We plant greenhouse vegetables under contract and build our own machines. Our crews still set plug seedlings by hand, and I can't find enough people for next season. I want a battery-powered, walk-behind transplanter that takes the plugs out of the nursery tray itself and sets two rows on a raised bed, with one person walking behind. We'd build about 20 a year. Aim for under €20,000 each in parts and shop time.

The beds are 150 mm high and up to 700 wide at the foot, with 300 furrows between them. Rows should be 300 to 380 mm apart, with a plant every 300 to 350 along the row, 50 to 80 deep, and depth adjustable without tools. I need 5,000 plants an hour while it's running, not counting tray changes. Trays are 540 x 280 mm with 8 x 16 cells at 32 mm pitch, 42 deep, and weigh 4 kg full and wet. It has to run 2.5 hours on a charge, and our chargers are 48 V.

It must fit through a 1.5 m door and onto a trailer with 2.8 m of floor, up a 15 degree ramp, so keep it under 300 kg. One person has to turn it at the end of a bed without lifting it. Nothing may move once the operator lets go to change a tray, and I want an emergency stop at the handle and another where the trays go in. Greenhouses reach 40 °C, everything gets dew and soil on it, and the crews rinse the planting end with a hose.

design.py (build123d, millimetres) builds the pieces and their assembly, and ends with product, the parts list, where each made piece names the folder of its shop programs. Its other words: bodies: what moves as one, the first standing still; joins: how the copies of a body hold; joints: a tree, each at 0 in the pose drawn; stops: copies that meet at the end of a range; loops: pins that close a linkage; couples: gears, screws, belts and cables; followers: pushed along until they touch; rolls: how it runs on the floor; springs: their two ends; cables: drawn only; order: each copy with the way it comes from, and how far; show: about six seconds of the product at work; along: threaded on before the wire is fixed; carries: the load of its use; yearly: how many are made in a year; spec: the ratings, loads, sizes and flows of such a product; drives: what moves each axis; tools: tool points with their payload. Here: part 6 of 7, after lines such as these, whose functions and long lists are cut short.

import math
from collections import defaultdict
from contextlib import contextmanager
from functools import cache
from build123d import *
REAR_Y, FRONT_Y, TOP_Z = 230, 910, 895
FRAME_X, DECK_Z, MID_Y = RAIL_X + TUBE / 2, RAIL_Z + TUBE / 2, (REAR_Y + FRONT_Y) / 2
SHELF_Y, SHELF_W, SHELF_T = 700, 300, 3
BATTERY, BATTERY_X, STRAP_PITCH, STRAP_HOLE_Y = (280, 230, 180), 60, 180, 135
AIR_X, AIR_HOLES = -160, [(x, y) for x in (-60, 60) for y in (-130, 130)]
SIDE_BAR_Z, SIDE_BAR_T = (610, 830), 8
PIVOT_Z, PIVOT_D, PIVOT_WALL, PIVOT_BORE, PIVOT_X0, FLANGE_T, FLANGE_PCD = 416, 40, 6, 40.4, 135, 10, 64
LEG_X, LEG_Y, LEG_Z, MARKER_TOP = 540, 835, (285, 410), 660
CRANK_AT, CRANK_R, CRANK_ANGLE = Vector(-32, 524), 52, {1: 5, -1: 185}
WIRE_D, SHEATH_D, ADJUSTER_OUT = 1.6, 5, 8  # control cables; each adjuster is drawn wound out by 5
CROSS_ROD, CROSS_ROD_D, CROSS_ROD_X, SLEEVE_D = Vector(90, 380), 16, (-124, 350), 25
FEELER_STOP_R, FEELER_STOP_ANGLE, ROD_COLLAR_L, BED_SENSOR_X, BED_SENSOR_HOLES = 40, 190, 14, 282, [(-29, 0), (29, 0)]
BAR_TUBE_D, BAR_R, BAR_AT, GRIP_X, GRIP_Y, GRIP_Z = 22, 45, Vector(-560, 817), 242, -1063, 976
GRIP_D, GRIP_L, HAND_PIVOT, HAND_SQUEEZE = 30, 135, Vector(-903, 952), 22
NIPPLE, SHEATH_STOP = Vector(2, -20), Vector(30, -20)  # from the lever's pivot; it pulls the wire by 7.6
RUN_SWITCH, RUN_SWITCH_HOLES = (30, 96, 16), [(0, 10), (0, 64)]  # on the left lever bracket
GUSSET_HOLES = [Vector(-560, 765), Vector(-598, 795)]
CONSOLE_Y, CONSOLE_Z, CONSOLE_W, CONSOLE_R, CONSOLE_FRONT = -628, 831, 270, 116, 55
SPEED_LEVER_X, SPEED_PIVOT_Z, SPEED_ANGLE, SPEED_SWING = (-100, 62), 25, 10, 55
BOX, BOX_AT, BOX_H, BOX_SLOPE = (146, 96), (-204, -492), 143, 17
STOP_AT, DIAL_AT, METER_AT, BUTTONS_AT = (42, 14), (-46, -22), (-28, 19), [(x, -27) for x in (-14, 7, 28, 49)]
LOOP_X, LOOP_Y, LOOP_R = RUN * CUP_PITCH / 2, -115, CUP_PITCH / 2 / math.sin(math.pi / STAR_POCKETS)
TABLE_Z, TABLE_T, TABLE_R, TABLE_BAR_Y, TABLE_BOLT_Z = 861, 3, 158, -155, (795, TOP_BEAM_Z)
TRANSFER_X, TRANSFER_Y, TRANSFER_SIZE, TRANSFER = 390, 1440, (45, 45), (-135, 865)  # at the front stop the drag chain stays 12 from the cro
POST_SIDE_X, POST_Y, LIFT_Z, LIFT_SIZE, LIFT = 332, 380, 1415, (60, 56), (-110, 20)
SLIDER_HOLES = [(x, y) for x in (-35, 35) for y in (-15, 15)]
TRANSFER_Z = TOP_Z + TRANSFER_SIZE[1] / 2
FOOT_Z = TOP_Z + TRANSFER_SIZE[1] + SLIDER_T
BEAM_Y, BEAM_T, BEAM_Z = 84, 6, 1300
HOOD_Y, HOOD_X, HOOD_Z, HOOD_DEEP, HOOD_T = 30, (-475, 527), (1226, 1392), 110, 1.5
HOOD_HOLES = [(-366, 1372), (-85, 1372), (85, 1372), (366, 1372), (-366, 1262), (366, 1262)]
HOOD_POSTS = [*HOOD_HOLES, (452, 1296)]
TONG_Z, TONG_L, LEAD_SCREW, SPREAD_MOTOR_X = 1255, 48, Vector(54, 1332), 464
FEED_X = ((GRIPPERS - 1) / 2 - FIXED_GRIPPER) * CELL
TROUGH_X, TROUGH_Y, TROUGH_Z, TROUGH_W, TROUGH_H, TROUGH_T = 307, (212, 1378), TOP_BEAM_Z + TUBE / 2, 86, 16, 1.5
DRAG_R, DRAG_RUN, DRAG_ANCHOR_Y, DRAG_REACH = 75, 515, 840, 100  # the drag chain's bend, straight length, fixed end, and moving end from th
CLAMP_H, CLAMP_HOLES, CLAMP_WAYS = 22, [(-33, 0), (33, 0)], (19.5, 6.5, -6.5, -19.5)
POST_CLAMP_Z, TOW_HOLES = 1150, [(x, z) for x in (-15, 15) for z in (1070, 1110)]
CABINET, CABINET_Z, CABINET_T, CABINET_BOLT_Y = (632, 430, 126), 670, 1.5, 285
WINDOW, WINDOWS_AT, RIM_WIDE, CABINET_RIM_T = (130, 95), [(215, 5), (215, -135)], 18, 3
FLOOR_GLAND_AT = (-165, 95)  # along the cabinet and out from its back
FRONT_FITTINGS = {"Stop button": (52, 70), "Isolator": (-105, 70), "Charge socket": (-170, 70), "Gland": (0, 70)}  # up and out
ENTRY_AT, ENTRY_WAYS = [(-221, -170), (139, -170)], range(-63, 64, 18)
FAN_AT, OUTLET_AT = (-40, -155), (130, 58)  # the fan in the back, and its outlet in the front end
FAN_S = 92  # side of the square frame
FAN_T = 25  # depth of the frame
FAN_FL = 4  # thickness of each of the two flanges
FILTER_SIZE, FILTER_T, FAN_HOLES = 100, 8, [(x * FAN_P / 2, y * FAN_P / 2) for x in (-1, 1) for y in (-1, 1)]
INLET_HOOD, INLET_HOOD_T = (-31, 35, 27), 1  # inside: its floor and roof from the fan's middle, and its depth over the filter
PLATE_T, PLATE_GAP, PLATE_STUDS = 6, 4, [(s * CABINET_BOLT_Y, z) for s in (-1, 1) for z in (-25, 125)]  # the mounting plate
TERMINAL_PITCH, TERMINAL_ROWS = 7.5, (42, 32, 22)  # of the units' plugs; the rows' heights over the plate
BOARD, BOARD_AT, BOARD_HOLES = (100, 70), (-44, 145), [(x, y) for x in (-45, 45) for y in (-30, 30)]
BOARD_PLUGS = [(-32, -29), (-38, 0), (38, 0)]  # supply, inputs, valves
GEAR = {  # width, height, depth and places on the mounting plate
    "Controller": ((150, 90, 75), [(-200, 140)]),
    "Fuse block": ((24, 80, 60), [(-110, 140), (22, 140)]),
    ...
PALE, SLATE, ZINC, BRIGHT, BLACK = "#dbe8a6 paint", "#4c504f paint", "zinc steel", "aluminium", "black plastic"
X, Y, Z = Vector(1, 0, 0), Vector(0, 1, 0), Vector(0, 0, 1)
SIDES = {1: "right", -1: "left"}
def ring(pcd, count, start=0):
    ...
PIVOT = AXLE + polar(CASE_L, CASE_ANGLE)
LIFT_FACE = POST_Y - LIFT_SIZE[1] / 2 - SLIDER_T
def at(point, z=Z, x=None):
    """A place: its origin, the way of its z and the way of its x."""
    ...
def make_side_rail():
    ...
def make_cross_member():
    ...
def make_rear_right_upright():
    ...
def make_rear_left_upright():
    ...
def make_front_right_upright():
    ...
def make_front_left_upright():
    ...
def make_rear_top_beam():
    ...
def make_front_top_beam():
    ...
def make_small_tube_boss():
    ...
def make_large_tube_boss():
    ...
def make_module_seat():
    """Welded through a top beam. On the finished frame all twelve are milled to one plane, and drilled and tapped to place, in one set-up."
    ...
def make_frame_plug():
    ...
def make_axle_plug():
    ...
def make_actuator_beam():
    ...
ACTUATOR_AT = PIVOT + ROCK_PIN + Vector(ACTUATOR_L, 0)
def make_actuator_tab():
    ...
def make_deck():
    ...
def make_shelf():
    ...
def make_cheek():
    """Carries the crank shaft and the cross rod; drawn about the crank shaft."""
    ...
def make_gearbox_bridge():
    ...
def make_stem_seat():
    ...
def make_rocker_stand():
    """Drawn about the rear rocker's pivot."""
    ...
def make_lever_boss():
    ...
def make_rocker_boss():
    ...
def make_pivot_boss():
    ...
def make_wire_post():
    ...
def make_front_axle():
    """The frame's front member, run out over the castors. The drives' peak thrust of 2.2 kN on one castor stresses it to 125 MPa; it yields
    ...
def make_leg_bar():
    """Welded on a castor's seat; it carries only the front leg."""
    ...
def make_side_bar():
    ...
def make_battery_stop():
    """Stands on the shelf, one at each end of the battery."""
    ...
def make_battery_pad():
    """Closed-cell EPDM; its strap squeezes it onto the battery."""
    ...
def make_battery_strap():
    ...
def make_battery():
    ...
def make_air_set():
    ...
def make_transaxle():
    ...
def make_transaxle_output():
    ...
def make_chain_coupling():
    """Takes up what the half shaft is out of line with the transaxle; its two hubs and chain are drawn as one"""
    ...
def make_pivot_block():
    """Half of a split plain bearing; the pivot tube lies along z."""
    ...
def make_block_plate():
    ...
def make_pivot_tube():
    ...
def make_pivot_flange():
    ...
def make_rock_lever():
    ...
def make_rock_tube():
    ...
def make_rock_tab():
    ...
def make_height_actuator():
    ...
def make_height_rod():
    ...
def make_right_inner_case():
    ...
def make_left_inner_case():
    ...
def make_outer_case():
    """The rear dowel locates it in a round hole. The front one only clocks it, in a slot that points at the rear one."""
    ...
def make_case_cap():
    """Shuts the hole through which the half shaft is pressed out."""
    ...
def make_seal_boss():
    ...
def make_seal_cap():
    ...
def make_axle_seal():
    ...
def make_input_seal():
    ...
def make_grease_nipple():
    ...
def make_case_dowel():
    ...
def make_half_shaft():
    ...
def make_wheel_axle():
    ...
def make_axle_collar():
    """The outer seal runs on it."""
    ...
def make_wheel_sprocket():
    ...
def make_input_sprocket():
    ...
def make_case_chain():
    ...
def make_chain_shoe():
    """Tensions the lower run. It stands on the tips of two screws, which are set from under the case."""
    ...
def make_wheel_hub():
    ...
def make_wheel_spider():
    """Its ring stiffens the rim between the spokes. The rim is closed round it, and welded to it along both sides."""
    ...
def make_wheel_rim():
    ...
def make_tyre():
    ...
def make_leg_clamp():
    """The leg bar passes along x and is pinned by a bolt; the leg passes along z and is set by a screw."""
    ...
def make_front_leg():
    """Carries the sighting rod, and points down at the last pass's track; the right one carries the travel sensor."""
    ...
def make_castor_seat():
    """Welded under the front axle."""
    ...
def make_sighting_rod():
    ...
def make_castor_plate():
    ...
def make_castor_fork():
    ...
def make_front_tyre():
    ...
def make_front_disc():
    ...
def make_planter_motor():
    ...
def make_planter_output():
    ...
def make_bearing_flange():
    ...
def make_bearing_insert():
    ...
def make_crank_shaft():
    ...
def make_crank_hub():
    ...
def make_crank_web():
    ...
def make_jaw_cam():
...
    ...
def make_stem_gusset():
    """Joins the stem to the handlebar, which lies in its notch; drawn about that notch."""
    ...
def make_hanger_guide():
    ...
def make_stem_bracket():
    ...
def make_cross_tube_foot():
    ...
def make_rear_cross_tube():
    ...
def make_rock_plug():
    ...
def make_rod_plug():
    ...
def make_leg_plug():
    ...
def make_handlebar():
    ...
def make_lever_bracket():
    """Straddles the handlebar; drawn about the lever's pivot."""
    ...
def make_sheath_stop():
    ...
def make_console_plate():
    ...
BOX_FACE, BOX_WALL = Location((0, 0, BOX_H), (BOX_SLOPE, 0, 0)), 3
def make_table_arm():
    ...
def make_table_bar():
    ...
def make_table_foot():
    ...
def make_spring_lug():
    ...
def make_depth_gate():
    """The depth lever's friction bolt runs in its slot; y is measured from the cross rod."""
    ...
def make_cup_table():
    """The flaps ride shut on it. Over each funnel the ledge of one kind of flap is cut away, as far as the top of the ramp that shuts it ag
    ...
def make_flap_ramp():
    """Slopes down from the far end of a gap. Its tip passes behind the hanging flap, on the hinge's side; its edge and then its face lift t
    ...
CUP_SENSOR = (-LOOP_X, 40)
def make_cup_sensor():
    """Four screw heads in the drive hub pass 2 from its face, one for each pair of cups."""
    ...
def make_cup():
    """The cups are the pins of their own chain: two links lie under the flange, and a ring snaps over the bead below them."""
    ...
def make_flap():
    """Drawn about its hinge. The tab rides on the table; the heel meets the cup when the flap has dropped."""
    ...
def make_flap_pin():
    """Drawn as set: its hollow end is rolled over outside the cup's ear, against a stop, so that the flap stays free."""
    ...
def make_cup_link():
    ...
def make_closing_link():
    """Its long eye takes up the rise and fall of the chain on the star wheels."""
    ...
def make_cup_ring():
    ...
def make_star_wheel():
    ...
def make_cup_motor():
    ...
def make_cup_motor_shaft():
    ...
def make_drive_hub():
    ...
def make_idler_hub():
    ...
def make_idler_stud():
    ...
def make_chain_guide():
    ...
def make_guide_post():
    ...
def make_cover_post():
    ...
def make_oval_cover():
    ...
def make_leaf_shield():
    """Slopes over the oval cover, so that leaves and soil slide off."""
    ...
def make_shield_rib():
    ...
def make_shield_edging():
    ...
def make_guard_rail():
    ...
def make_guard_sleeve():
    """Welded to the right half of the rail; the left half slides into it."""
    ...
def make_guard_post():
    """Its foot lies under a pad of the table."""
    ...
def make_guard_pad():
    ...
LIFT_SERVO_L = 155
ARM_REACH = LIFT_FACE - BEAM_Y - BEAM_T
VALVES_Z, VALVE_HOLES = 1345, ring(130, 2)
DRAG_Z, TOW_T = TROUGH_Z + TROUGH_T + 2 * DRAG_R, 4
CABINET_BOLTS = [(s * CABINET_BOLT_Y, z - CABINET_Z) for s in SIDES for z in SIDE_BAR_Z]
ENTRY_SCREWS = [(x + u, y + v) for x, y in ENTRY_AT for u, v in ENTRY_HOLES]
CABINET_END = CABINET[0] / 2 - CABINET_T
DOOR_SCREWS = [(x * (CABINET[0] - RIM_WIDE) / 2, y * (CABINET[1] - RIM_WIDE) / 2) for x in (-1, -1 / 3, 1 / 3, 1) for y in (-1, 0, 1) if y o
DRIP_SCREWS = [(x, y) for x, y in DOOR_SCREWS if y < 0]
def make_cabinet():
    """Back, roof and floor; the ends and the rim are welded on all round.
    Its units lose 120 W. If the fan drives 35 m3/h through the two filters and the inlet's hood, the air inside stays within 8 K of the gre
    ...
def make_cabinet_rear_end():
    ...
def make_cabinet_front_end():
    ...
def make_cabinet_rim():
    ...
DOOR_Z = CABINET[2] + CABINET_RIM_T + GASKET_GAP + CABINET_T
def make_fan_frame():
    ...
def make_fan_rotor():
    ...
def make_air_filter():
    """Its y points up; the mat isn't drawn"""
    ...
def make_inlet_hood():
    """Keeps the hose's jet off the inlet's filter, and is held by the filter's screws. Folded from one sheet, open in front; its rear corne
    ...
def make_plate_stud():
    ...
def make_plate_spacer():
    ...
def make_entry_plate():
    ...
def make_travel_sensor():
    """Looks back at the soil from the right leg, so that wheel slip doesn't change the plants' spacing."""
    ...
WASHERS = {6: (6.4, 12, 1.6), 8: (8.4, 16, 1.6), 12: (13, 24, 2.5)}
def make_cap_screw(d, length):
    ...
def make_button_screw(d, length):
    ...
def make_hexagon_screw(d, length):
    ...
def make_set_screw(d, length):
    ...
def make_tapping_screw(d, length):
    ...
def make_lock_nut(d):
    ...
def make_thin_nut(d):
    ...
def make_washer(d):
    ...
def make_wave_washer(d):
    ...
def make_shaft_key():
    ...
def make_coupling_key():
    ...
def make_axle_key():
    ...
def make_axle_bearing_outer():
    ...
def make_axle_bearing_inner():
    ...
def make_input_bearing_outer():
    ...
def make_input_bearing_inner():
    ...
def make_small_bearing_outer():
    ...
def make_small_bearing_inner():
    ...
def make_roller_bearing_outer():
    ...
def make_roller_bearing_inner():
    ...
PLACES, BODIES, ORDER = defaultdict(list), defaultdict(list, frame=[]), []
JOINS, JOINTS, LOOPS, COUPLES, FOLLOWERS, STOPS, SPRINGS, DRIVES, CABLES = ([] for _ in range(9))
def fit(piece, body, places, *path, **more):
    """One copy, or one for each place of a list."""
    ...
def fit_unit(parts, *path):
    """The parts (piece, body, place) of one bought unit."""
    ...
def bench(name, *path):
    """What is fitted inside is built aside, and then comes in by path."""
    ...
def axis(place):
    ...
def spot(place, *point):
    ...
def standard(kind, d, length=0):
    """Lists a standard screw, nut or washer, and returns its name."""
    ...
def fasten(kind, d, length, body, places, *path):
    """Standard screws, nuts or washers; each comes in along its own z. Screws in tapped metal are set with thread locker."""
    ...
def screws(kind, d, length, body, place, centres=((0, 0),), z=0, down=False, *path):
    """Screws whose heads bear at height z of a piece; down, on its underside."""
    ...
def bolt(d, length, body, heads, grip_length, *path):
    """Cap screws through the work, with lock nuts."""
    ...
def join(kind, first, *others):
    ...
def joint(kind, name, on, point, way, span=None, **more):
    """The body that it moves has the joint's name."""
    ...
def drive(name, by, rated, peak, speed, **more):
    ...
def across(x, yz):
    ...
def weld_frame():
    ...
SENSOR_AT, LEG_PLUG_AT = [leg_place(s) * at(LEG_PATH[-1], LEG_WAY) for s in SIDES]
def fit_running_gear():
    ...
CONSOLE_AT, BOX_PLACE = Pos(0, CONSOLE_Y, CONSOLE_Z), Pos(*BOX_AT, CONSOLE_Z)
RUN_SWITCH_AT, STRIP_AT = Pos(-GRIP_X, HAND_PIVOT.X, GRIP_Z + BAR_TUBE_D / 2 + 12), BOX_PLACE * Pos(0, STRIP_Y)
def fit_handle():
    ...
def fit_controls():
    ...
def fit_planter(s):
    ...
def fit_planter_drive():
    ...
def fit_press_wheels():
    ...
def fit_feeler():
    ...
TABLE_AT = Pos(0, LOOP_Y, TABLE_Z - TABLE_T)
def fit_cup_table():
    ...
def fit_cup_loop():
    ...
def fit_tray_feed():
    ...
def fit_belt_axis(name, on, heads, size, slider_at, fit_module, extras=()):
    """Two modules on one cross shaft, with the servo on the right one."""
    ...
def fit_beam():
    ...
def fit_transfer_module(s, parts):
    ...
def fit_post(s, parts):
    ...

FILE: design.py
def fit_gantry():
    heads = {s: at((s * TRANSFER_X, TRANSFER_Y, TRANSFER_Z), Z, Y) for s in SIDES}
    joint("slide", "transfer", "frame", (0, POST_Y, FOOT_Z), Y, TRANSFER)
    servo_parts, _ = fit_belt_axis("transfer", "frame", heads, TRANSFER_SIZE, POST_Y - TRANSFER_Y, fit_transfer_module, [("Transfer encoder", Pos(0, 0, 220))])
    drive("transfer", servo_parts, 370, 1100, 1000, brake=True)

    heads = {s: at((s * POST_SIDE_X, POST_Y, LIFT_Z), -Y, Z) for s in SIDES}
    joint("slide", "lift", "transfer", (0, LIFT_FACE, BEAM_Z), Z, LIFT)
    servo_parts, flange = fit_belt_axis("lift", "transfer", heads, LIFT_SIZE, BEAM_Z - LIFT_Z, fit_post)
    drive("lift", servo_parts, 190, 560, 1000, brake=True)
    fit("Motor hood", "transfer", Pos(flange.position), Z * 110)
    screws("Button", 4, 10, "transfer", flange, ring(40, 2), LIFT_SERVO_L + 2)

    fit("Beam arm", "lift", [at((s * POST_SIDE_X, LIFT_FACE - ARM_REACH / 2, BEAM_Z), Z, X * s) for s in SIDES], -Y * 30)
    arm_holes = [(s * POST_SIDE_X + x, BEAM_Z + z) for s in SIDES for z, x in SLIDER_HOLES]
    fasten("Cap screw", 5, 12, "lift", [at((x, LIFT_FACE - 4, z), -Y) for x, z in arm_holes])
    with bench("gripper beam", -Y * 10, Z * 60, -Y * 300):
        fit_beam()
    fasten("Button screw", 5, 10, "lift", [at((x, BEAM_Y + BEAM_T + 4, z), Y) for x, z in arm_holes])
    hood = at((0, HOOD_Y, BEAM_Z), -Y)
    fit("Gantry hood", "lift", hood, -Y * 130)
    fit("Hood panel", "lift", hood, -Y * 20)
    screws("Button", 4, 10, "lift", hood, [(x, z - BEAM_Z) for x, z in HOOD_HOLES], HOOD_T)
    screws("Button", 4, 10, "lift", hood, [(x, z - BEAM_Z) for x, z in HOOD_POSTS[-1:]])


CLAMPS_AT = [("frame", Pos(TROUGH_X, DRAG_ANCHOR_Y, TROUGH_Z + TROUGH_T)), ("transfer", Pos(TROUGH_X, POST_Y + DRAG_REACH, DRAG_Z)),
             ("transfer", at((TROUGH_X, POST_Y + LIFT_SIZE[1] / 2 + TOW_T, POST_CLAMP_Z), Y)), ("lift", at((POST_SIDE_X - 38, LIFT_FACE - ARM_REACH / 2, BEAM_Z), -X, Z))]


def fit_chain_trough():
    trough = Pos(TROUGH_X, 0, TROUGH_Z)
    with bench("chain trough", Z * 120):
        fit("Chain trough", "frame", trough)
        fit("Drag chain end", *CLAMPS_AT[0], Z * 30)
        bolt(5, 30, "frame", [CLAMPS_AT[0][1] * Pos(*v, CLAMP_H) for v in CLAMP_HOLES], CLAMP_H + TROUGH_T)
    screws("Button", 6, 12, "frame", trough, [(0, REAR_Y), (0, FRONT_Y)], TROUGH_T)


def fit_drag_chain():
    post = Pos(POST_SIDE_X, POST_Y, 0)
    fit("Tow bracket", "transfer", post * Pos(0, 0, DRAG_Z), Y * 30)
    fasten("Button screw", 5, 10, "transfer", [post * at((x, LIFT_SIZE[1] / 2 + TOW_T, z), Y) for x, z in TOW_HOLES])
    for piece, (body, place), plate in zip(("Drag chain end", "Cable clamp", "Cable clamp"), CLAMPS_AT[1:], (TOW_T, 0, 4)):
        fit(piece, body, place, axis(place) * 20)
        if plate:
            bolt(5, 35, body, [place * Pos(*v, CLAMP_H) for v in CLAMP_HOLES], CLAMP_H + plate)
        else:
            screws("Cap", 5, 25, body, place, CLAMP_HOLES, CLAMP_H)


CABINET_AT = at((FRAME_X + SIDE_BAR_T, MID_Y, CABINET_Z), X)
GEAR_AT = CABINET_AT * Pos(0, 0, CABINET_T + PLATE_GAP + PLATE_T)
DOOR_AT = CABINET_AT * at((0, 0, DOOR_Z), -Z)
FAN_PLACE = CABINET_AT * at((*FAN_AT, CABINET_T + FAN_T), -Z, X)
FRONT_END_AT = CABINET_AT * at((CABINET_END, 0, 0), X)
FITTING_AT = {name: FRONT_END_AT * Pos(*place) for name, place in FRONT_FITTINGS.items()}
FLOOR_GLAND = CABINET_AT * at((FLOOR_GLAND_AT[0], CABINET_T - CABINET[1] / 2, FLOOR_GLAND_AT[1]), -Y)


def fit_cabinet():
    f = "frame"
    bars = [at((FRAME_X, MID_Y, z), X) for z in SIDE_BAR_Z]
    fit("Side bar", f, bars, X * 170)
    slots = [bar * Pos(x, 0, SIDE_BAR_T) for bar in bars for x, _ in ring(FRONT_Y - REAR_Y, 2)]
    fasten("Washer", 6, 0, f, slots)
    fasten("Cap screw", 6, 20, f, [slot * Pos(0, 0, WASHERS[6][2]) for slot in slots])
    screws("Set", 6, 20, f, CABINET_AT, CABINET_BOLTS, 20 - SIDE_BAR_T)  # the cabinet is hung on these four studs
    with bench("cabinet", X * 40, Z * 500):
        shell = fit("Cabinet", f, CABINET_AT)
        ends = [fit("Cabinet front end", f, FRONT_END_AT, Y * 20), fit("Cabinet rear end", f, FRONT_END_AT * Pos(0, 0, CABINET_T - CABINET[0]), -Y * 20)]
        join("weld", shell, *ends)
        join("weld", fit("Cabinet rim", f, CABINET_AT * Pos(0, 0, CABINET[2]), X * 20), shell, *ends)
        join("press", shell, *fit("Plate stud", f, [CABINET_AT * Pos(*v) for v in PLATE_STUDS], -X * 25))
        fit("Entry plate", f, [CABINET_AT * Pos(*v, -5) for v in ENTRY_AT], -X * 20)
        screws("Tapping", 4.2, 13, f, CABINET_AT, ENTRY_SCREWS, -5, True)
        fit_unit([("Fan frame", f, FAN_PLACE), ("Fan rotor", f, FAN_PLACE)], X * 5, Z * 10, X * 140)
        fit("Air filter", f, inlet := CABINET_AT * at(FAN_AT, -Z, -X), -X * 20)
        fit("Inlet hood", f, inlet * Pos(0, 0, FILTER_T), -X * 40)
        screws("Button", 4, 20, f, inlet, FAN_HOLES, FILTER_T + INLET_HOOD_T)
        for x, y in FAN_HOLES:
            fit(standard("Lock nut", 4), f, FAN_PLACE * at((x, y, FAN_T - FAN_FL), -Z, X), X * 8, Y * math.copysign(15, x), Z * 25, X * 130)
    fasten("Washer", 6, 0, f, [CABINET_AT * Pos(*v, CABINET_T) for v in CABINET_BOLTS])
    fasten("Lock nut", 6, 0, f, [CABINET_AT * Pos(*v, CABINET_T + WASHERS[6][2]) for v in CABINET_BOLTS])
    fit("Plate spacer", f, [CABINET_AT * Pos(*v, CABINET_T) for v in PLATE_STUDS], X * 140)
    with bench("mounting plate", X * 16, -Z * 12, X * 140):
        fit("Mounting plate", f, GEAR_AT * Pos(0, 0, -PLATE_T))
        for name, (size, spots) in GEAR.items():
            fit(name, f, [GEAR_AT * Pos(*v) for v in spots], X * 110)
        screws("Button", 4, 8, f, GEAR_AT, [(x, y + s * (size[1] / 2 + 7)) for size, spots in GEAR.values() for x, y in spots for s in SIDES], 3)
        board = GEAR_AT * Pos(*BOARD_AT, 10)
        fit("Board standoff", f, [board * Pos(*v, -10) for v in BOARD_HOLES], X * 110)
        fit("Valve board", f, board, X * 110)
        screws("Button", 3, 6, f, board, BOARD_HOLES, 1.6)
    fasten("Lock nut", 6, 0, f, [GEAR_AT * Pos(*v) for v in PLATE_STUDS])
    fit("Air filter", f, outlet := FRONT_END_AT * at((*OUTLET_AT, CABINET_T), Z, -Y), Y * 60)
    screws("Tapping", 4.2, 13, f, outlet, FAN_HOLES, FILTER_T)
    for wall in (FLOOR_GLAND, FITTING_AT["Gland"]):
        fit("Gland", f, wall * Pos(0, 0, CABINET_T), axis(wall) * 12)
        fit("Gland nut", f, wall * Rot(180, 0, 0), -axis(wall) * 25, X * 100)
    fit("Stop button", f, FITTING_AT["Stop button"] * Pos(0, 0, CABINET_T), Y * 55)
    fit("Large panel nut", f, FITTING_AT["Stop button"] * Rot(180, 0, 0), -Y * 45, X * 100)
    for name in ("Isolator", "Charge socket"):
        fit(name, f, FITTING_AT[name], -Y * 60, X * 100)
        fit("Large panel nut", f, FITTING_AT[name] * Pos(0, 0, CABINET_T), Y * 45)
    with bench("door", X * 40):
        door = fit("Cabinet door", f, DOOR_AT)
        join("glue", door, fit("Door gasket", f, DOOR_AT * Pos(0, 0, CABINET_T), -X * 30), *fit("Window", f, [DOOR_AT * Pos(x, -y, CABINET_T) for x, y in WINDOWS_AT], -X * 30))
        fit("Door spacer", f, [DOOR_AT * Pos(*v, CABINET_T) for v in DOOR_SCREWS], -X * 30)
    screws("Button", 4, 12, f, DOOR_AT, [v for v in DOOR_SCREWS if v not in DRIP_SCREWS], 0, True)
    fit("Drip strip", f, DOOR_AT, X * 40)
    screws("Button", 4, 12, f, DOOR_AT, DRIP_SCREWS, -CABINET_T, True)


def cable(d, *through, finish="black rubber"):
    """through: (body, point) or (body, point, way); without a way it runs from the point before to the point after."""
    points = [Vector(t[1]) for t in through]
    ways = [t[2] if len(t) > 2 else points[min(k + 1, len(points) - 1)] - points[max(k - 1, 0)] for k, t in enumerate(through)]
    CABLES.append({"d": d, "finish": finish, "through": [[t[0], list(p), list(Vector(w).normalized())] for t, p, w in zip(through, points, ways)]})


def plug(name, k=0):
    """Where a cable leaves a unit in the cabinet; from the upper row it runs down in front of the lower."""
    (_, high, _), spots = GEAR.get(name) or ((*BOARD, 0), [BOARD_AT])
    x, y = spots[k]
    if name not in GEAR:
        return [("frame", spot(GEAR_AT, x + BOARD_PLUGS[2][0], y, 11.6), X), ("frame", spot(GEAR_AT, x + BOARD_PLUGS[2][0], y - 60, 110), -Z)]
    start = [("frame", spot(GEAR_AT, x, y - high / 2 - 2, TERMINAL_ROWS[1]), -Z)]
    return start + [("frame", spot(GEAR_AT, x, 76, 70), X), ("frame", spot(GEAR_AT, x, 45, 110), -Z)] * (y > 100)


def way_out(name, entry, way, k=0):
    """From a unit's plug through one grommet of an entry plate."""
    x, y = ENTRY_AT[entry][0] + ENTRY_WAYS[way], ENTRY_AT[entry][1]
    lead = plug(name, k)
    drop = [("frame", Vector(lead[-1][1].X, lead[-1][1].Y, CABINET_Z - 95), -Z)]
    if abs(off := lead[-1][1].Y - MID_Y - x) > 150:
        drop += [("frame", spot(CABINET_AT, x + math.copysign(50, off), y + 20, 70), Y * -off)]
    return lead + drop + [("frame", spot(CABINET_AT, x, y, depth), -X) for depth in (25, -20)]


def wire_cabinet():
    """Each lead loops forward from one plug to the other, in front of the units. Every circuit has terminals of its own, and every load a fused lead."""
    def terminal(name, column, row=0, k=0):
        (_, high, _), spots = GEAR[name]
        return Vector(spots[k][0] + column * TERMINAL_PITCH, spots[k][1] - high / 2 - 2, TERMINAL_ROWS[row])

    def inside(x, y, z, *way):
        return "frame", spot(GEAR_AT, x, y, z), *way

    def ends(p, s):
        return [inside(*p, (X if p.Z < TERMINAL_ROWS[-1] else -Z) * s), inside(p.X, p.Y - 22, 80, X * s)][::s]

    def lead(d, a, b):
        span = Vector(b.X - a.X, b.Y - a.Y)
        crests = [a + span.normalized() * 26, b - span.normalized() * 26] if span.length > 60 else [(a + b) / 2]
        cable(d, *ends(a, 1), *[inside(p.X, p.Y - 22, 108, across(0, span)) for p in crests], *ends(b, -1))

    def behind(name, deep, up, out=0, way=Y):
        return "frame", spot(FITTING_AT[name], up, out, -deep), way

    def from_battery(way):
        x, y = ENTRY_AT[1][0] + ENTRY_WAYS[way], ENTRY_AT[1][1]
        pole = SHELF_Y + 70 + (ENTRY_WAYS[way] - sum(ENTRY_WAYS[-2:]) / 2)
        return [*run((BATTERY_X + 136, pole, 553, X), (226, (pole + MID_Y + x) / 2, 527, -Z)), *[("frame", spot(CABINET_AT, x, y, depth), X) for depth in (-20, 12)]]

    # Single cores: 7 mm is 16 mm2, 6 mm is 10 mm2, 5 mm is 6 mm2 and 4 mm is 2.5 mm2.
    minus_in, plus_in = terminal("Breaker", -1, 2), terminal("Breaker", 1, 2)
    minus_out, plus_out = terminal("Breaker", -1), terminal("Breaker", 1)
    cable(7, *from_battery(6), inside(*minus_in, Z))
    cable(7, *from_battery(7), behind("Isolator", 40, -12))
    cable(7, inside(*plus_in, -Z), inside(plus_in.X + 8, plus_in.Y - 42, 40), behind("Isolator", 40, 12))
    fuse_plus, fuse_minus = terminal("Charge fuse", 1, 2), terminal("Charge fuse", -1, 2)
    cable(7, inside(*fuse_plus, -Z), inside(fuse_plus.X - 12, -112, 36, X - Z), behind("Isolator", 40, -12))
    cable(7, inside(*fuse_minus, -Z), inside((fuse_minus.X + minus_in.X) / 2, minus_in.Y - 26, 12, -Y), inside(*minus_in, Z))
    for s in SIDES:
        fused = terminal("Charge fuse", s)
        cable(4, inside(*fused, -Z), inside(fused.X - 10, -105, 80, -Z), behind("Charge socket", 30, 6 * s))

    # 48 V: only the plus passes the contactor, by its first pole.
    lead(7, plus_out, terminal("Contactor", 3))
    lead(7, terminal("Contactor", 1.5), terminal("Distribution block", -2))
    lead(7, minus_out, terminal("Distribution block", -2, 2))
    lead(6, plus_out, terminal("Converter", 6))
    lead(6, minus_out, terminal("Converter", 4))
    drives = [("Planter drive", 0), ("Traction drive", 0), ("Servo drive", 0), ("Servo drive", 1)]
    steppers = [("Stepper drive", k) for k in range(len(GEAR["Stepper drive"][1]))]
    for n, (name, k) in enumerate(drives):
        for row, column in ((0, 2), (2, 1)):
            lead(6, terminal("Distribution block", n - 1, row), terminal(name, column, 0, k))

    # 24 V: the plus of fuse block 2 passes the second pole.
    lead(5, terminal("Converter", 0), terminal("Contactor", -3))
    lead(5, terminal("Contactor", -1.5), terminal("Fuse block", 1, 0, 1))
    lead(5, terminal("Converter", -2), terminal("Fuse block", -1, 0, 1))
    lead(5, terminal("Converter", -4), terminal("Fuse block", 1))
    lead(5, terminal("Converter", -6), terminal("Fuse block", -1))

    # Twin leads from the fuse blocks' channels, and signal leads from the controller
    supply, inputs = [Vector(*BOARD_AT, 11.6) + Vector(v) for v in BOARD_PLUGS[:2]]
    fan = Vector(FAN_AT[0], FAN_AT[1] + FAN_S / 2 - 1, FAN_T - PLATE_GAP - PLATE_T)
    always = [terminal("Controller", 9), terminal("Contactor", -2, 2), fan, supply]
    switched = [terminal("Height relay", -1), terminal("Height relay", 1), *[terminal(name, 1, 0, k) for name, k in steppers]]
    for k, loads in enumerate((always, switched)):
        for n, load in enumerate(loads):
            lead(5, terminal("Fuse block", n % 3 - 1, 1 + n // 3, k), load)
    for n, load in enumerate([inputs, terminal("Contactor", 0, 2), terminal("Height relay", 0, 2), *[terminal(name, -1, 0, k) for name, k in drives + steppers]]):
        lead(4, terminal("Controller", 7 - n), load)
    lead(4, terminal("Contactor", -1, 1), terminal("Height relay", 2, 2))  # for the dump valve, which shares the compressor's cable
    cable(4, *ends(terminal("Contactor", 2, 2), 1), inside(260, 62, 98, Y), ("frame", spot(FITTING_AT["Stop button"], 0, 10, -38), -X))


def run(*points):
    """Points of a cable on the frame: (x, y, z) or (x, y, z, way)."""
    return [("frame", p[:3], *p[3:]) for p in points]


def wire_controls():
    (bx, by), face = BOX_AT, BOX_PLACE * BOX_FACE

    def up_stem(off):
        return run((205, 290 + off, 440), (60, 280, 410 + off), (0, 90, 412 + off, -Y), (-34, -100, 400 + off), (-36, -400, 640 + off), (-48 - off, -485, 725), (-165, by, 775 - off, -X),
                   *[(bx + 4 - off * 0.8, by + 2, CONSOLE_Z + z, Z) for z in (-8, 10)])

    def strip(x, way=Z):
        return "frame", spot(STRIP_AT, x, 0, 16), way

    def out_of_box(k):
        return [strip(6 * k + 20), *run(*[(bx + 4 * k - 4, by - 4, CONSOLE_Z + z, -Z) for z in (12, -12)])]

    cable(6, *way_out("Contactor", 0, 0), *up_stem(0), ("frame", spot(face, *STOP_AT, -45), Z))
    cable(8, *way_out("Controller", 0, 1), *up_stem(10), *run((bx - 18, by + 6, CONSOLE_Z + 52)), strip(-34, -Z))
    for k, (place, deep) in enumerate(((DIAL_AT, 22), (METER_AT, 30), *[(v, 20) for v in BUTTONS_AT])):
        cable(3, strip(8 * k - 26), ("frame", spot(face, *place, -deep), axis(face)))
    for k, x in enumerate(SPEED_LEVER_X, 1):
        cable(3.5, *out_of_box(k), *run((-110, -590, 785), (-30, CONSOLE_Y - 45, 795, X), (0, CONSOLE_Y - 45, CONSOLE_Z, Z),
                                        ((x + 28) * 0.75, CONSOLE_Y - 60, CONSOLE_Z + 12, X * x), (x + 28, CONSOLE_Y - 22, CONSOLE_Z + 30, Y)))
    cable(5, *way_out("Contactor", 0, 7), *run((238, 405, 475), (218, 370, 432)), *up_stem(-7)[:4],
          *run((-43, -400, 640), (-58, -478, 715), (-165, by - 20, 765), (-205, -560, 812), (-222, -680, 896), (-258, -800, 985), (*spot(RUN_SWITCH_AT, 0, RUN_SWITCH[1] - 22, 8), -Y)))


def wire_gantry():
    """Lift servo, valves, spread motor and air run side by side through the drag chain, up the post, and all but the first in a loop to the beam."""
    ways = (Y, -Y, Z, -Y)

    def clamped(k, x):
        body, place = CLAMPS_AT[k]
        return [(body, spot(place, x, 0, CLAMP_H / 2) + ways[k] * y, ways[k]) for y in (-12, 12)]

    def bight(x):
        centre = Vector(TROUGH_X + x, (DRAG_RUN + DRAG_ANCHOR_Y + POST_Y + DRAG_REACH) / 2, DRAG_Z - DRAG_R + CLAMP_H / 2)
        return [("frame", centre + out * DRAG_R, way) for out, way in ((-Z, Y), (Y, Z), (Z, -Y))]

    def to_post(x):
        return [*run((225 + x, 690, 870, Z), (255 + x, 745, 935)), *clamped(0, x), *bight(x), *clamped(1, x), *clamped(2, x)]

    def to_beam(x):
        return [*to_post(x), ("transfer", (TROUGH_X - 20 + x, POST_Y + 55, POST_CLAMP_Z + 110 + x)), ("transfer", (TROUGH_X - 36, POST_Y - 20, POST_CLAMP_Z + 170 + x), -Y), *clamped(3, x)]

    for x, _ in CLAMP_HOLES:  # the drag chain is drawn as its two side bands
        cable(14, clamped(0, x)[1], *bight(x), clamped(1, x)[0], finish=BLACK)
    back = BEAM_Y + BEAM_T + 9
    cable(10, *way_out("Servo drive", 1, 5, 1), *run((215, 736, 620, Z)), *to_post(CLAMP_WAYS[0]),
          ("transfer", (POST_SIDE_X + 70, POST_Y + 45, 1290)), ("transfer", (POST_SIDE_X + 150, POST_Y, LIFT_Z - 30), Z))
    cable(9, *way_out("Valve board", 1, 4), *run((220, 718, 610, Z)), *to_beam(CLAMP_WAYS[2]), ("lift", (200, 125, 1330)), ("lift", (72, back, VALVES_Z + 5), -X))
    cable(8, *way_out("Stepper drive", 1, 3, 2), *run((228, 700, 600, Z)), *to_beam(CLAMP_WAYS[1]), ("lift", (285, 152, 1351)), ("lift", (350, 120, 1368), X), ("lift", (480, 120, 1350)),
          ("lift", (SPREAD_MOTOR_X + 40, LEAD_SCREW.X + 21, LEAD_SCREW.Y), -Y))
    cable(8, *run((AIR_X, SHELF_Y + 119, DECK_Z + SHELF_T + 195, Z), (20, 720, 790, X)), *to_beam(CLAMP_WAYS[3]), ("lift", (200, 130, 1312)), ("lift", (72, back, VALVES_Z - 9), -X))
    gland = [spot(FITTING_AT["Gland"], 0, 0, z) for z in (-12, 30)]
    cable(10, *plug("Servo drive"), *run((*spot(GEAR_AT, 120, -125, 85), Y), (*spot(GEAR_AT, 172, -50, 92), Z), (*spot(GEAR_AT, 235, 0, 88), Y), *[(*p, Y) for p in gland],
                                         (420, 1170, 850), (480, TRANSFER_Y - 100, 845), (560, TRANSFER_Y - 20, 820), (600, TRANSFER_Y, TRANSFER_Z - 35, Z)))


def lay_harness():
    wire_cabinet()
    wire_controls()
    wire_gantry()
    cable(12, *way_out("Traction drive", 0, 5), *run((165, PIVOT.X - 105, PIVOT_Z + 70, -X)))
    cable(10, *way_out("Planter drive", 0, 2), *run((212, 322, 565), (130, 335, 610), (40, 280, 600), (0, 225, 580), (0, CRANK_AT.X + 195, CRANK_AT.Y + 40, -Y)))
    cable(8, *way_out("Stepper drive", 0, 3), *run((205, 340, 600), (0, 330, 680), (-200, 330, 680, -X), (-343, 180, 670, -Y), (-343, -60, 660, -Y), (-LOOP_X, LOOP_Y, TABLE_Z - 158, Z)))
    cable(8, *way_out("Stepper drive", 1, 0, 1), *run((218, 646, 600, Z), (150, 800, 810, Y), (30, 950, 820, Y), (FEED_X, FRONT_Y + 90, TOP_Z - 16.5, Z)))
    cable(6, *way_out("Height relay", 1, 1), *run((220, 664, 590, Z), (90, 700, 690, -X)), ("actuator", (23, ACTUATOR_AT.X - 110, ACTUATOR_AT.Y + 46), -X))
    cable(6, *way_out("Height relay", 1, 2), *run((220, 682, 600, Z), (0, 690, 740, -X), (AIR_X, SHELF_Y - 30, DECK_Z + SHELF_T + 167, -Z)))
    cable(5, *way_out("Controller", 0, 4), *run((228, 358, 460, -Z), (262, 320, 385), (284, 230, 385, -Y), (280, 165, 420)), ("depth lever", (BED_SENSOR_X - 8, CROSS_ROD.X, CROSS_ROD.Y + 22), -Z))
    cable(5, *way_out("Controller", 0, 6), *run((205, 385, 600), (60, 300, 740), (0, 200, 830, -Y), (-30, 10, 840, -Y), (-100, -75, 838, -X), (-150, -78, TABLE_Z + 5),
                                                (*spot(TABLE_AT, CUP_SENSOR[0] + 5, CUP_SENSOR[1], 22), -X)))
    gland = [spot(FLOOR_GLAND, 0, 0, z) for z in (-15, 28)]
    cable(9, *plug("Controller"), *run((*spot(GEAR_AT, -200, -90, 108), -Z), *[(*p, -Z) for p in gland], (415, 408, 398, X), (456, 425, 470, Z), (490, 600, 545), (545, 740, 480),
                                       (LEG_X + 28, 790, 340, -Z), (*spot(SENSOR_AT, 0, 19, 10), -Z)))
    for s, name in SIDES.items():  # wires to the steering clutches; their nipples aren't drawn
        nipple, seat = across(s * GRIP_X, HAND_PIVOT + NIPPLE), across(s * GRIP_X, HAND_PIVOT + SHEATH_STOP) + Y * (ADJUSTER_OUT + 8)
        sheath = run((*seat, Y), (*(seat + Y * 12), Y), (s * 228, -770, 915), (s * 190, -665, 840), (s * 130, -606, 798), *[(*across(s * x, GUSSET_HOLES[1]), -X * s) for x in (45, 18)],
                     (s * 8, -570, 778), (s * 10, -320, 520), (s * 14, -130, 314), (s * 14, -10, 290, Y), (s * 14, 260, 292, Y), (s * 14, PIVOT.X - 80, PIVOT_Z + 2, Z))
        cable(SHEATH_D, *sheath)
        cable(WIRE_D, (f"{name} hand lever", nipple + Y * 3, Y), ("frame", seat - Y * 26, Y), *sheath, finish="steel")


weld_frame()
fit_handle()
fit_planter_drive()
fit_cup_table()
fit_planter(1)
fit_planter(-1)
fit_press_wheels()
fit_feeler()
fit_running_gear()
fit_cup_loop()
fit_cabinet()
fit_tray_feed()
fit_chain_trough()
fit_gantry()
fit_drag_chain()
fit_controls()
lay_harness()

if __name__ == "__main__":
    assembly = Compound(children=[
        *[place * make_cross_member() for place in PLACES["Cross member"]],  # Cross member
        *[place * make_side_rail() for place in PLACES["Side rail"]],  # Side rail
        *[place * make_front_axle() for place in PLACES["Front axle"]],  # Front axle
        *[place * make_deck() for place in PLACES["Deck"]],  # Deck
        *[place * make_shelf() for place in PLACES["Shelf"]],  # Shelf
        *[place * make_castor_seat() for place in PLACES["Castor seat"]],  # Castor seat
        *[place * make_leg_bar() for place in PLACES["Leg bar"]],  # Leg bar
        *[place * make_battery_stop() for place in PLACES["Battery stop"]],  # Battery stop
        *[place * make_cheek() for place in PLACES["Cheek"]],  # Cheek
        *[place * make_rocker_stand() for place in PLACES["Rocker stand"]],  # Rocker stand
        *[place * make_lever_boss() for place in PLACES["Lever boss"]],  # Lever boss
        *[place * make_rocker_boss() for place in PLACES["Rocker boss"]],  # Rocker boss
        *[place * make_stem_seat() for place in PLACES["Stem seat"]],  # Stem seat
        *[place * make_gearbox_bridge() for place in PLACES["Gearbox bridge"]],  # Gearbox bridge
        *[place * make_wire_post() for place in PLACES["Wire post"]],  # Wire post
        *[place * make_rear_right_upright() for place in PLACES["Rear right upright"]],  # Rear right upright
        *[place * make_rear_left_upright() for place in PLACES["Rear left upright"]],  # Rear left upright
        *[place * make_rear_top_beam() for place in PLACES["Rear top beam"]],  # Rear top beam
        *[place * make_module_seat() for place in PLACES["Module seat"]],  # Module seat
        *[place * make_small_tube_boss() for place in PLACES["Small tube boss"]],  # Small tube boss
        *[place * make_large_tube_boss() for place in PLACES["Large tube boss"]],  # Large tube boss
        *[place * make_front_right_upright() for place in PLACES["Front right upright"]],  # Front right upright
        *[place * make_front_left_upright() for place in PLACES["Front left upright"]],  # Front left upright
        *[place * make_front_top_beam() for place in PLACES["Front top beam"]],  # Front top beam
        *[place * make_actuator_beam() for place in PLACES["Actuator beam"]],  # Actuator beam
        *[place * make_actuator_tab() for place in PLACES["Actuator tab"]],  # Actuator tab
        *[place * make_frame_plug() for place in PLACES["Frame plug"]],  # Frame plug
        *[place * make_axle_plug() for place in PLACES["Axle plug"]],  # Axle plug
        *[place * make_handle_stem() for place in PLACES["Handle stem"]],  # Handle stem
        *[place * make_stem_gusset() for place in PLACES["Stem gusset"]],  # Stem gusset
        *[place * make_stem_bracket() for place in PLACES["Stem bracket"]],  # Stem bracket
        *[place * make_stem_pad() for place in PLACES["Stem pad"]],  # Stem pad
        *[place * make_handlebar() for place in PLACES["Handlebar"]],  # Handlebar
        *[place * make_hanger_guide() for place in PLACES["Hanger guide"]],  # Hanger guide
        *[place * make_console_plate() for place in PLACES["Console plate"]],  # Console plate
        *[place * make_lever_bracket() for place in PLACES["Lever bracket"]],  # Lever bracket
        *[place * make_sheath_stop() for place in PLACES["Sheath stop"]],  # Sheath stop
        *[place * make_cap_screw(10, 20) for place in PLACES["Cap screw M10x20"]],  # Cap screw M10x20
        *[place * make_rear_cross_tube() for place in PLACES["Rear cross tube"]],  # Rear cross tube
        *[place * make_cross_tube_foot() for place in PLACES["Cross tube foot"]],  # Cross tube foot
        *[place * make_cap_screw(8, 16) for place in PLACES["Cap screw M8x16"]],  # Cap screw M8x16
        *[place * make_planter_motor() for place in PLACES["Planter motor"]],  # Planter motor
        *[place * make_planter_output() for place in PLACES["Planter output"]],  # Planter output
        *[place * make_crank_shaft() for place in PLACES["Crank shaft"]],  # Crank shaft
        *[place * make_shaft_key() for place in PLACES["Shaft key"]],  # Shaft key
        *[place * make_bearing_flange() for place in PLACES["Bearing flange"]],  # Bearing flange
        *[place * make_bearing_insert() for place in PLACES["Bearing insert"]],  # Bearing insert
        *[place * make_set_screw(5, 5) for place in PLACES["Set screw M5x5"]],  # Set screw M5x5
        *[place * make_cup_table() for place in PLACES["Cup table"]],  # Cup table
        *[place * make_table_bar() for place in PLACES["Table bar"]],  # Table bar
        *[place * make_flap_ramp() for place in PLACES["Flap ramp"]],  # Flap ramp
        *[place * make_table_arm() for place in PLACES["Table arm"]],  # Table arm
        *[place * make_table_foot() for place in PLACES["Table foot"]],  # Table foot
        *[place * make_spring_lug() for place in PLACES["Spring lug"]],  # Spring lug
        *[place * make_depth_gate() for place in PLACES["Depth gate"]],  # Depth gate
        *[place * make_guard_pad() for place in PLACES["Guard pad"]],  # Guard pad
        *[place * make_cap_screw(8, 20) for place in PLACES["Cap screw M8x20"]],  # Cap screw M8x20
        *[place * make_crank_hub() for place in PLACES["Crank hub"]],  # Crank hub
        *[place * make_jaw_cam() for place in PLACES["Jaw cam"]],  # Jaw cam
        *[place * make_crank_web() for place in PLACES["Crank web"]],  # Crank web

        *[place * make_crank_pin() for place in PLACES["Crank pin"]],  # Crank pin
        *[place * make_cap_screw(6, 45) for place in PLACES["Cap screw M6x45"]],  # Cap screw M6x45
        *[place * make_lock_nut(6) for place in PLACES["Lock nut M6"]],  # Lock nut M6
        *[place * make_cam_lever() for place in PLACES["Cam lever"]],  # Cam lever
        *[place * make_link_bearing_outer() for place in PLACES["Link bearing outer"]],  # Link bearing outer
        *[place * make_link_bearing_inner() for place in PLACES["Link bearing inner"]],  # Link bearing inner
        *[place * make_lever_wire_stop() for place in PLACES["Lever wire stop"]],  # Lever wire stop
        *[place * make_swivel_clip() for place in PLACES["Swivel clip"]],  # Swivel clip
        *[place * make_cam_roller() for place in PLACES["Cam roller"]],  # Cam roller
        *[place * make_washer(6) for place in PLACES["Washer M6"]],  # Washer M6
        *[place * make_thin_nut(6) for place in PLACES["Thin nut M6"]],  # Thin nut M6
        *[place * make_spring_post() for place in PLACES["Spring post"]],  # Spring post
        *[place * make_button_screw(10, 25) for place in PLACES["Button screw M10x25"]],  # Button screw M10x25
        *[place * make_cable_adjuster() for place in PLACES["Cable adjuster"]],  # Cable adjuster
        *[place * make_right_return_spring() for place in PLACES["Right return spring"]],  # Right return spring
        *[place * make_knee() for place in PLACES["Knee"]],  # Knee
        *[place * make_pivot_boss() for place in PLACES["Pivot boss"]],  # Pivot boss
        *[place * make_rocker() for place in PLACES["Rocker"]],  # Rocker
        *[place * make_lower_arm() for place in PLACES["Lower arm"]],  # Lower arm
        *[place * make_crank_bearing_outer() for place in PLACES["Crank bearing outer"]],  # Crank bearing outer
        *[place * make_crank_bearing_inner() for place in PLACES["Crank bearing inner"]],  # Crank bearing inner
        *[place * make_crank_clip() for place in PLACES["Crank clip"]],  # Crank clip
        *[place * make_upper_arm() for place in PLACES["Upper arm"]],  # Upper arm
        *[place * make_carrier_half() for place in PLACES["Carrier half"]],  # Carrier half
        *[place * make_carrier_lug() for place in PLACES["Carrier lug"]],  # Carrier lug
        *[place * make_funnel() for place in PLACES["Funnel"]],  # Funnel
        *[place * make_tapping_screw(4.2, 16) for place in PLACES["Tapping screw 4.2x16"]],  # Tapping screw 4.2x16
        *[place * make_jaw_collar() for place in PLACES["Jaw collar"]],  # Jaw collar
        *[place * make_jaw() for place in PLACES["Jaw"]],  # Jaw
        *[place * make_jaw_bush() for place in PLACES["Jaw bush"]],  # Jaw bush
        *[place * make_jaw_wire_stop() for place in PLACES["Jaw wire stop"]],  # Jaw wire stop
        *[place * make_jaw_spacer() for place in PLACES["Jaw spacer"]],  # Jaw spacer
        *[place * make_jaw_pin() for place in PLACES["Jaw pin"]],  # Jaw pin
        *[place * make_jaw_clip() for place in PLACES["Jaw clip"]],  # Jaw clip
        *[place * make_thin_nut(4) for place in PLACES["Thin nut M4"]],  # Thin nut M4
        *[place * make_button_screw(5, 6) for place in PLACES["Button screw M5x6"]],  # Button screw M5x6
        *[place * make_right_jaw_spring() for place in PLACES["Right jaw spring"]],  # Right jaw spring
        *[place * make_spring_roller() for place in PLACES["Spring roller"]],  # Spring roller
        *[place * make_roller_bearing_outer() for place in PLACES["Roller bearing outer"]],  # Roller bearing outer
        *[place * make_roller_bearing_inner() for place in PLACES["Roller bearing inner"]],  # Roller bearing inner
        *[place * make_roller_clip() for place in PLACES["Roller clip"]],  # Roller clip
        *[place * make_right_balance_spring() for place in PLACES["Right balance spring"]],  # Right balance spring
        *[place * make_left_return_spring() for place in PLACES["Left return spring"]],  # Left return spring
        *[place * make_left_jaw_spring() for place in PLACES["Left jaw spring"]],  # Left jaw spring
        *[place * make_left_balance_spring() for place in PLACES["Left balance spring"]],  # Left balance spring
        *[place * make_rod_bush() for place in PLACES["Rod bush"]],  # Rod bush
        *[place * make_press_boss() for place in PLACES["Press boss"]],  # Press boss
        *[place * make_trailing_arm() for place in PLACES["Trailing arm"]],  # Trailing arm
        *[place * make_press_yoke() for place in PLACES["Press yoke"]],  # Press yoke
        *[place * make_hanger_lug() for place in PLACES["Hanger lug"]],  # Hanger lug
        *[place * make_press_weight() for place in PLACES["Press weight"]],  # Press weight
        *[place * make_cap_screw(6, 12) for place in PLACES["Cap screw M6x12"]],  # Cap screw M6x12
        *[place * make_yoke_collar() for place in PLACES["Yoke collar"]],  # Yoke collar
        *[place * make_scraper() for place in PLACES["Scraper"]],  # Scraper
        *[place * make_press_wheel() for place in PLACES["Press wheel"]],  # Press wheel
        *[place * make_small_bearing_outer() for place in PLACES["Small bearing outer"]],  # Small bearing outer
        *[place * make_small_bearing_inner() for place in PLACES["Small bearing inner"]],  # Small bearing inner
        *[place * make_bearing_spacer() for place in PLACES["Bearing spacer"]],  # Bearing spacer
        *[place * make_lock_nut(12) for place in PLACES["Lock nut M12"]],  # Lock nut M12
        *[place * make_hanger_eye() for place in PLACES["Hanger eye"]],  # Hanger eye
        *[place * make_hanger_rod() for place in PLACES["Hanger rod"]],  # Hanger rod
        *[place * make_lock_nut(8) for place in PLACES["Lock nut M8"]],  # Lock nut M8
        *[place * make_pivot_screw() for place in PLACES["Pivot screw"]],  # Pivot screw
        *[place * make_hanger_knob() for place in PLACES["Hanger knob"]],  # Hanger knob
        *[place * make_arm_spacer() for place in PLACES["Arm spacer"]],  # Arm spacer
        *[place * make_cross_rod() for place in PLACES["Cross rod"]],  # Cross rod
        *[place * make_cap_screw(8, 8) for place in PLACES["Cap screw M8x8"]],  # Cap screw M8x8
        *[place * make_feeler_boss() for place in PLACES["Feeler boss"]],  # Feeler boss
        *[place * make_feeler_arm() for place in PLACES["Feeler arm"]],  # Feeler arm
        *[place * make_feeler_collar() for place in PLACES["Feeler collar"]],  # Feeler collar
        *[place * make_feeler_fork() for place in PLACES["Feeler fork"]],  # Feeler fork
        *[place * make_bed_roller() for place in PLACES["Bed roller"]],  # Bed roller
        *[place * make_lock_nut(10) for place in PLACES["Lock nut M10"]],  # Lock nut M10
        *[place * make_depth_boss() for place in PLACES["Depth boss"]],  # Depth boss
        *[place * make_depth_lever() for place in PLACES["Depth lever"]],  # Depth lever
        *[place * make_sensor_plate() for place in PLACES["Sensor plate"]],  # Sensor plate
        *[place * make_depth_shoe() for place in PLACES["Depth shoe"]],  # Depth shoe
        *[place * make_depth_grip() for place in PLACES["Depth grip"]],  # Depth grip
        *[place * make_bed_sensor() for place in PLACES["Bed sensor"]],  # Bed sensor
        *[place * make_bed_sensor_rotor() for place in PLACES["Bed sensor rotor"]],  # Bed sensor rotor
        *[place * make_button_screw(4, 10) for place in PLACES["Button screw M4x10"]],  # Button screw M4x10
        *[place * make_rod_collar() for place in PLACES["Rod collar"]],  # Rod collar
        *[place * make_cap_screw(5, 35) for place in PLACES["Cap screw M5x35"]],  # Cap screw M5x35
        *[place * make_lock_nut(5) for place in PLACES["Lock nut M5"]],  # Lock nut M5
        *[place * make_cap_screw(6, 20) for place in PLACES["Cap screw M6x20"]],  # Cap screw M6x20
        *[place * make_wave_washer(6) for place in PLACES["Wave washer M6"]],  # Wave washer M6
        *[place * make_transaxle() for place in PLACES["Transaxle"]],  # Transaxle
        *[place * make_transaxle_output() for place in PLACES["Transaxle output"]],  # Transaxle output
        *[place * make_chain_coupling() for place in PLACES["Chain coupling"]],  # Chain coupling
        *[place * make_pivot_block() for place in PLACES["Pivot block"]],  # Pivot block
        *[place * make_rock_tube() for place in PLACES["Rock tube"]],  # Rock tube
        *[place * make_rock_tab() for place in PLACES["Rock tab"]],  # Rock tab
        *[place * make_rock_lever() for place in PLACES["Rock lever"]],  # Rock lever
        *[place * make_pivot_tube() for place in PLACES["Pivot tube"]],  # Pivot tube
        *[place * make_pivot_flange() for place in PLACES["Pivot flange"]],  # Pivot flange
        *[place * make_rock_plug() for place in PLACES["Rock plug"]],  # Rock plug
        *[place * make_block_plate() for place in PLACES["Block plate"]],  # Block plate
        *[place * make_cap_screw(8, 110) for place in PLACES["Cap screw M8x110"]],  # Cap screw M8x110
        *[place * make_height_actuator() for place in PLACES["Height actuator"]],  # Height actuator
        *[place * make_height_rod() for place in PLACES["Height rod"]],  # Height rod
        *[place * make_cap_screw(10, 45) for place in PLACES["Cap screw M10x45"]],  # Cap screw M10x45
        *[place * make_battery() for place in PLACES["Battery"]],  # Battery
        *[place * make_battery_pad() for place in PLACES["Battery pad"]],  # Battery pad
        *[place * make_battery_strap() for place in PLACES["Battery strap"]],  # Battery strap
        *[place * make_cap_screw(6, 16) for place in PLACES["Cap screw M6x16"]],  # Cap screw M6x16
        *[place * make_air_set() for place in PLACES["Air set"]],  # Air set
        *[place * make_half_shaft() for place in PLACES["Half shaft"]],  # Half shaft
        *[place * make_coupling_key() for place in PLACES["Coupling key"]],  # Coupling key
        *[place * make_input_seal() for place in PLACES["Input seal"]],  # Input seal
        *[place * make_right_inner_case() for place in PLACES["Right inner case"]],  # Right inner case
        *[place * make_case_dowel() for place in PLACES["Case dowel"]],  # Case dowel
        *[place * make_axle_bearing_outer() for place in PLACES["Axle bearing outer"]],  # Axle bearing outer
        *[place * make_axle_bearing_inner() for place in PLACES["Axle bearing inner"]],  # Axle bearing inner
        *[place * make_input_bearing_outer() for place in PLACES["Input bearing outer"]],  # Input bearing outer
        *[place * make_input_bearing_inner() for place in PLACES["Input bearing inner"]],  # Input bearing inner
        *[place * make_seal_boss() for place in PLACES["Seal boss"]],  # Seal boss
        *[place * make_axle_seal() for place in PLACES["Axle seal"]],  # Axle seal
        *[place * make_cap_screw(6, 30) for place in PLACES["Cap screw M6x30"]],  # Cap screw M6x30
        *[place * make_wheel_axle() for place in PLACES["Wheel axle"]],  # Wheel axle
        *[place * make_axle_key() for place in PLACES["Axle key"]],  # Axle key
        *[place * make_cap_screw(8, 25) for place in PLACES["Cap screw M8x25"]],  # Cap screw M8x25
        *[place * make_input_sprocket() for place in PLACES["Input sprocket"]],  # Input sprocket
        *[place * make_wheel_sprocket() for place in PLACES["Wheel sprocket"]],  # Wheel sprocket
        *[place * make_chain_shoe() for place in PLACES["Chain shoe"]],  # Chain shoe
        *[place * make_hexagon_screw(6, 70) for place in PLACES["Hexagon screw M6x70"]],  # Hexagon screw M6x70
        *[place * make_case_chain() for place in PLACES["Case chain"]],  # Case chain
        *[place * make_outer_case() for place in PLACES["Outer case"]],  # Outer case
        *[place * make_cap_screw(5, 12) for place in PLACES["Cap screw M5x12"]],  # Cap screw M5x12
        *[place * make_button_screw(6, 6) for place in PLACES["Button screw M6x6"]],  # Button screw M6x6
        *[place * make_grease_nipple() for place in PLACES["Grease nipple"]],  # Grease nipple
        *[place * make_case_cap() for place in PLACES["Case cap"]],  # Case cap
        *[place * make_button_screw(5, 16) for place in PLACES["Button screw M5x16"]],  # Button screw M5x16
        *[place * make_seal_cap() for place in PLACES["Seal cap"]],  # Seal cap
        *[place * make_button_screw(5, 20) for place in PLACES["Button screw M5x20"]],  # Button screw M5x20
        *[place * make_axle_collar() for place in PLACES["Axle collar"]],  # Axle collar
        *[place * make_lock_nut(16) for place in PLACES["Lock nut M16"]],  # Lock nut M16
        *[place * make_wheel_hub() for place in PLACES["Wheel hub"]],  # Wheel hub
        *[place * make_wheel_spider() for place in PLACES["Wheel spider"]],  # Wheel spider
        *[place * make_wheel_rim() for place in PLACES["Wheel rim"]],  # Wheel rim
        *[place * make_tyre() for place in PLACES["Tyre"]],  # Tyre
        *[place * make_cap_screw(10, 65) for place in PLACES["Cap screw M10x65"]],  # Cap screw M10x65
        *[place * make_castor_plate() for place in PLACES["Castor plate"]],  # Castor plate
        *[place * make_castor_fork() for place in PLACES["Castor fork"]],  # Castor fork
        *[place * make_front_disc() for place in PLACES["Front disc"]],  # Front disc
        *[place * make_front_tyre() for place in PLACES["Front tyre"]],  # Front tyre
        *[place * make_cap_screw(10, 30) for place in PLACES["Cap screw M10x30"]],  # Cap screw M10x30
        *[place * make_leg_clamp() for place in PLACES["Leg clamp"]],  # Leg clamp
        *[place * make_cap_screw(8, 55) for place in PLACES["Cap screw M8x55"]],  # Cap screw M8x55
        *[place * make_front_leg() for place in PLACES["Front leg"]],  # Front leg
        *[place * make_sighting_rod() for place in PLACES["Sighting rod"]],  # Sighting rod
        *[place * make_rod_plug() for place in PLACES["Rod plug"]],  # Rod plug
        *[place * make_set_screw(6, 8) for place in PLACES["Set screw M6x8"]],  # Set screw M6x8
        *[place * make_left_inner_case() for place in PLACES["Left inner case"]],  # Left inner case
        *[place * make_leg_plug() for place in PLACES["Leg plug"]],  # Leg plug
        *[place * make_travel_sensor() for place in PLACES["Travel sensor"]],  # Travel sensor
        *[place * make_cup_motor() for place in PLACES["Cup motor"]],  # Cup motor
        *[place * make_cup_motor_shaft() for place in PLACES["Cup motor shaft"]],  # Cup motor shaft
        *[place * make_button_screw(5, 10) for place in PLACES["Button screw M5x10"]],  # Button screw M5x10
        *[place * make_drive_hub() for place in PLACES["Drive hub"]],  # Drive hub
        *[place * make_set_screw(6, 10) for place in PLACES["Set screw M6x10"]],  # Set screw M6x10
        *[place * make_cap_screw(6, 8) for place in PLACES["Cap screw M6x8"]],  # Cap screw M6x8
        *[place * make_idler_stud() for place in PLACES["Idler stud"]],  # Idler stud
        *[place * make_washer(12) for place in PLACES["Washer M12"]],  # Washer M12
        *[place * make_idler_hub() for place in PLACES["Idler hub"]],  # Idler hub
        *[place * make_cup_sensor() for place in PLACES["Cup sensor"]],  # Cup sensor
        *[place * make_cap_screw(4, 16) for place in PLACES["Cap screw M4x16"]],  # Cap screw M4x16
        *[place * make_lock_nut(4) for place in PLACES["Lock nut M4"]],  # Lock nut M4
        *[place * make_cup_link() for place in PLACES["Cup link"]],  # Cup link
        *[place * make_closing_link() for place in PLACES["Closing link"]],  # Closing link
        *[place * make_cup() for place in PLACES["Cup"]],  # Cup
        *[place * make_cup_ring() for place in PLACES["Cup ring"]],  # Cup ring
        *[place * make_flap() for place in PLACES["Flap"]],  # Flap
        *[place * make_flap_pin() for place in PLACES["Flap pin"]],  # Flap pin
        *[place * make_star_wheel() for place in PLACES["Star wheel"]],  # Star wheel
        *[place * make_cap_screw(5, 16) for place in PLACES["Cap screw M5x16"]],  # Cap screw M5x16
        *[place * make_guide_post() for place in PLACES["Guide post"]],  # Guide post
        *[place * make_chain_guide() for place in PLACES["Chain guide"]],  # Chain guide
        *[place * make_oval_cover() for place in PLACES["Oval cover"]],  # Oval cover
        *[place * make_shield_rib() for place in PLACES["Shield rib"]],  # Shield rib
        *[place * make_leaf_shield() for place in PLACES["Leaf shield"]],  # Leaf shield
        *[place * make_cover_post() for place in PLACES["Cover post"]],  # Cover post
        *[place * make_shield_edging() for place in PLACES["Shield edging"]],  # Shield edging
        *[place * make_cap_screw(6, 100) for place in PLACES["Cap screw M6x100"]],  # Cap screw M6x100
        *[place * make_guard_rail() for place in PLACES["Guard rail"]],  # Guard rail
        *[place * make_guard_post() for place in PLACES["Guard post"]],  # Guard post
        *[place * make_guard_sleeve() for place in PLACES["Guard sleeve"]],  # Guard sleeve
        *[place * make_button_screw(5, 8) for place in PLACES["Button screw M5x8"]],  # Button screw M5x8
        *[place * make_side_bar() for place in PLACES["Side bar"]],  # Side bar
        *[place * make_set_screw(6, 20) for place in PLACES["Set screw M6x20"]],  # Set screw M6x20
        *[place * make_cabinet() for place in PLACES["Cabinet"]],  # Cabinet
        *[place * make_cabinet_front_end() for place in PLACES["Cabinet front end"]],  # Cabinet front end
        *[place * make_cabinet_rear_end() for place in PLACES["Cabinet rear end"]],  # Cabinet rear end
        *[place * make_cabinet_rim() for place in PLACES["Cabinet rim"]],  # Cabinet rim
        *[place * make_plate_stud() for place in PLACES["Plate stud"]],  # Plate stud
        *[place * make_entry_plate() for place in PLACES["Entry plate"]],  # Entry plate
        *[place * make_tapping_screw(4.2, 13) for place in PLACES["Tapping screw 4.2x13"]],  # Tapping screw 4.2x13
        *[place * make_fan_frame() for place in PLACES["Fan frame"]],  # Fan frame
        *[place * make_fan_rotor() for place in PLACES["Fan rotor"]],  # Fan rotor
        *[place * make_air_filter() for place in PLACES["Air filter"]],  # Air filter
        *[place * make_inlet_hood() for place in PLACES["Inlet hood"]],  # Inlet hood
        *[place * make_button_screw(4, 20) for place in PLACES["Button screw M4x20"]],  # Button screw M4x20
        *[place * make_plate_spacer() for place in PLACES["Plate spacer"]],  # Plate spacer
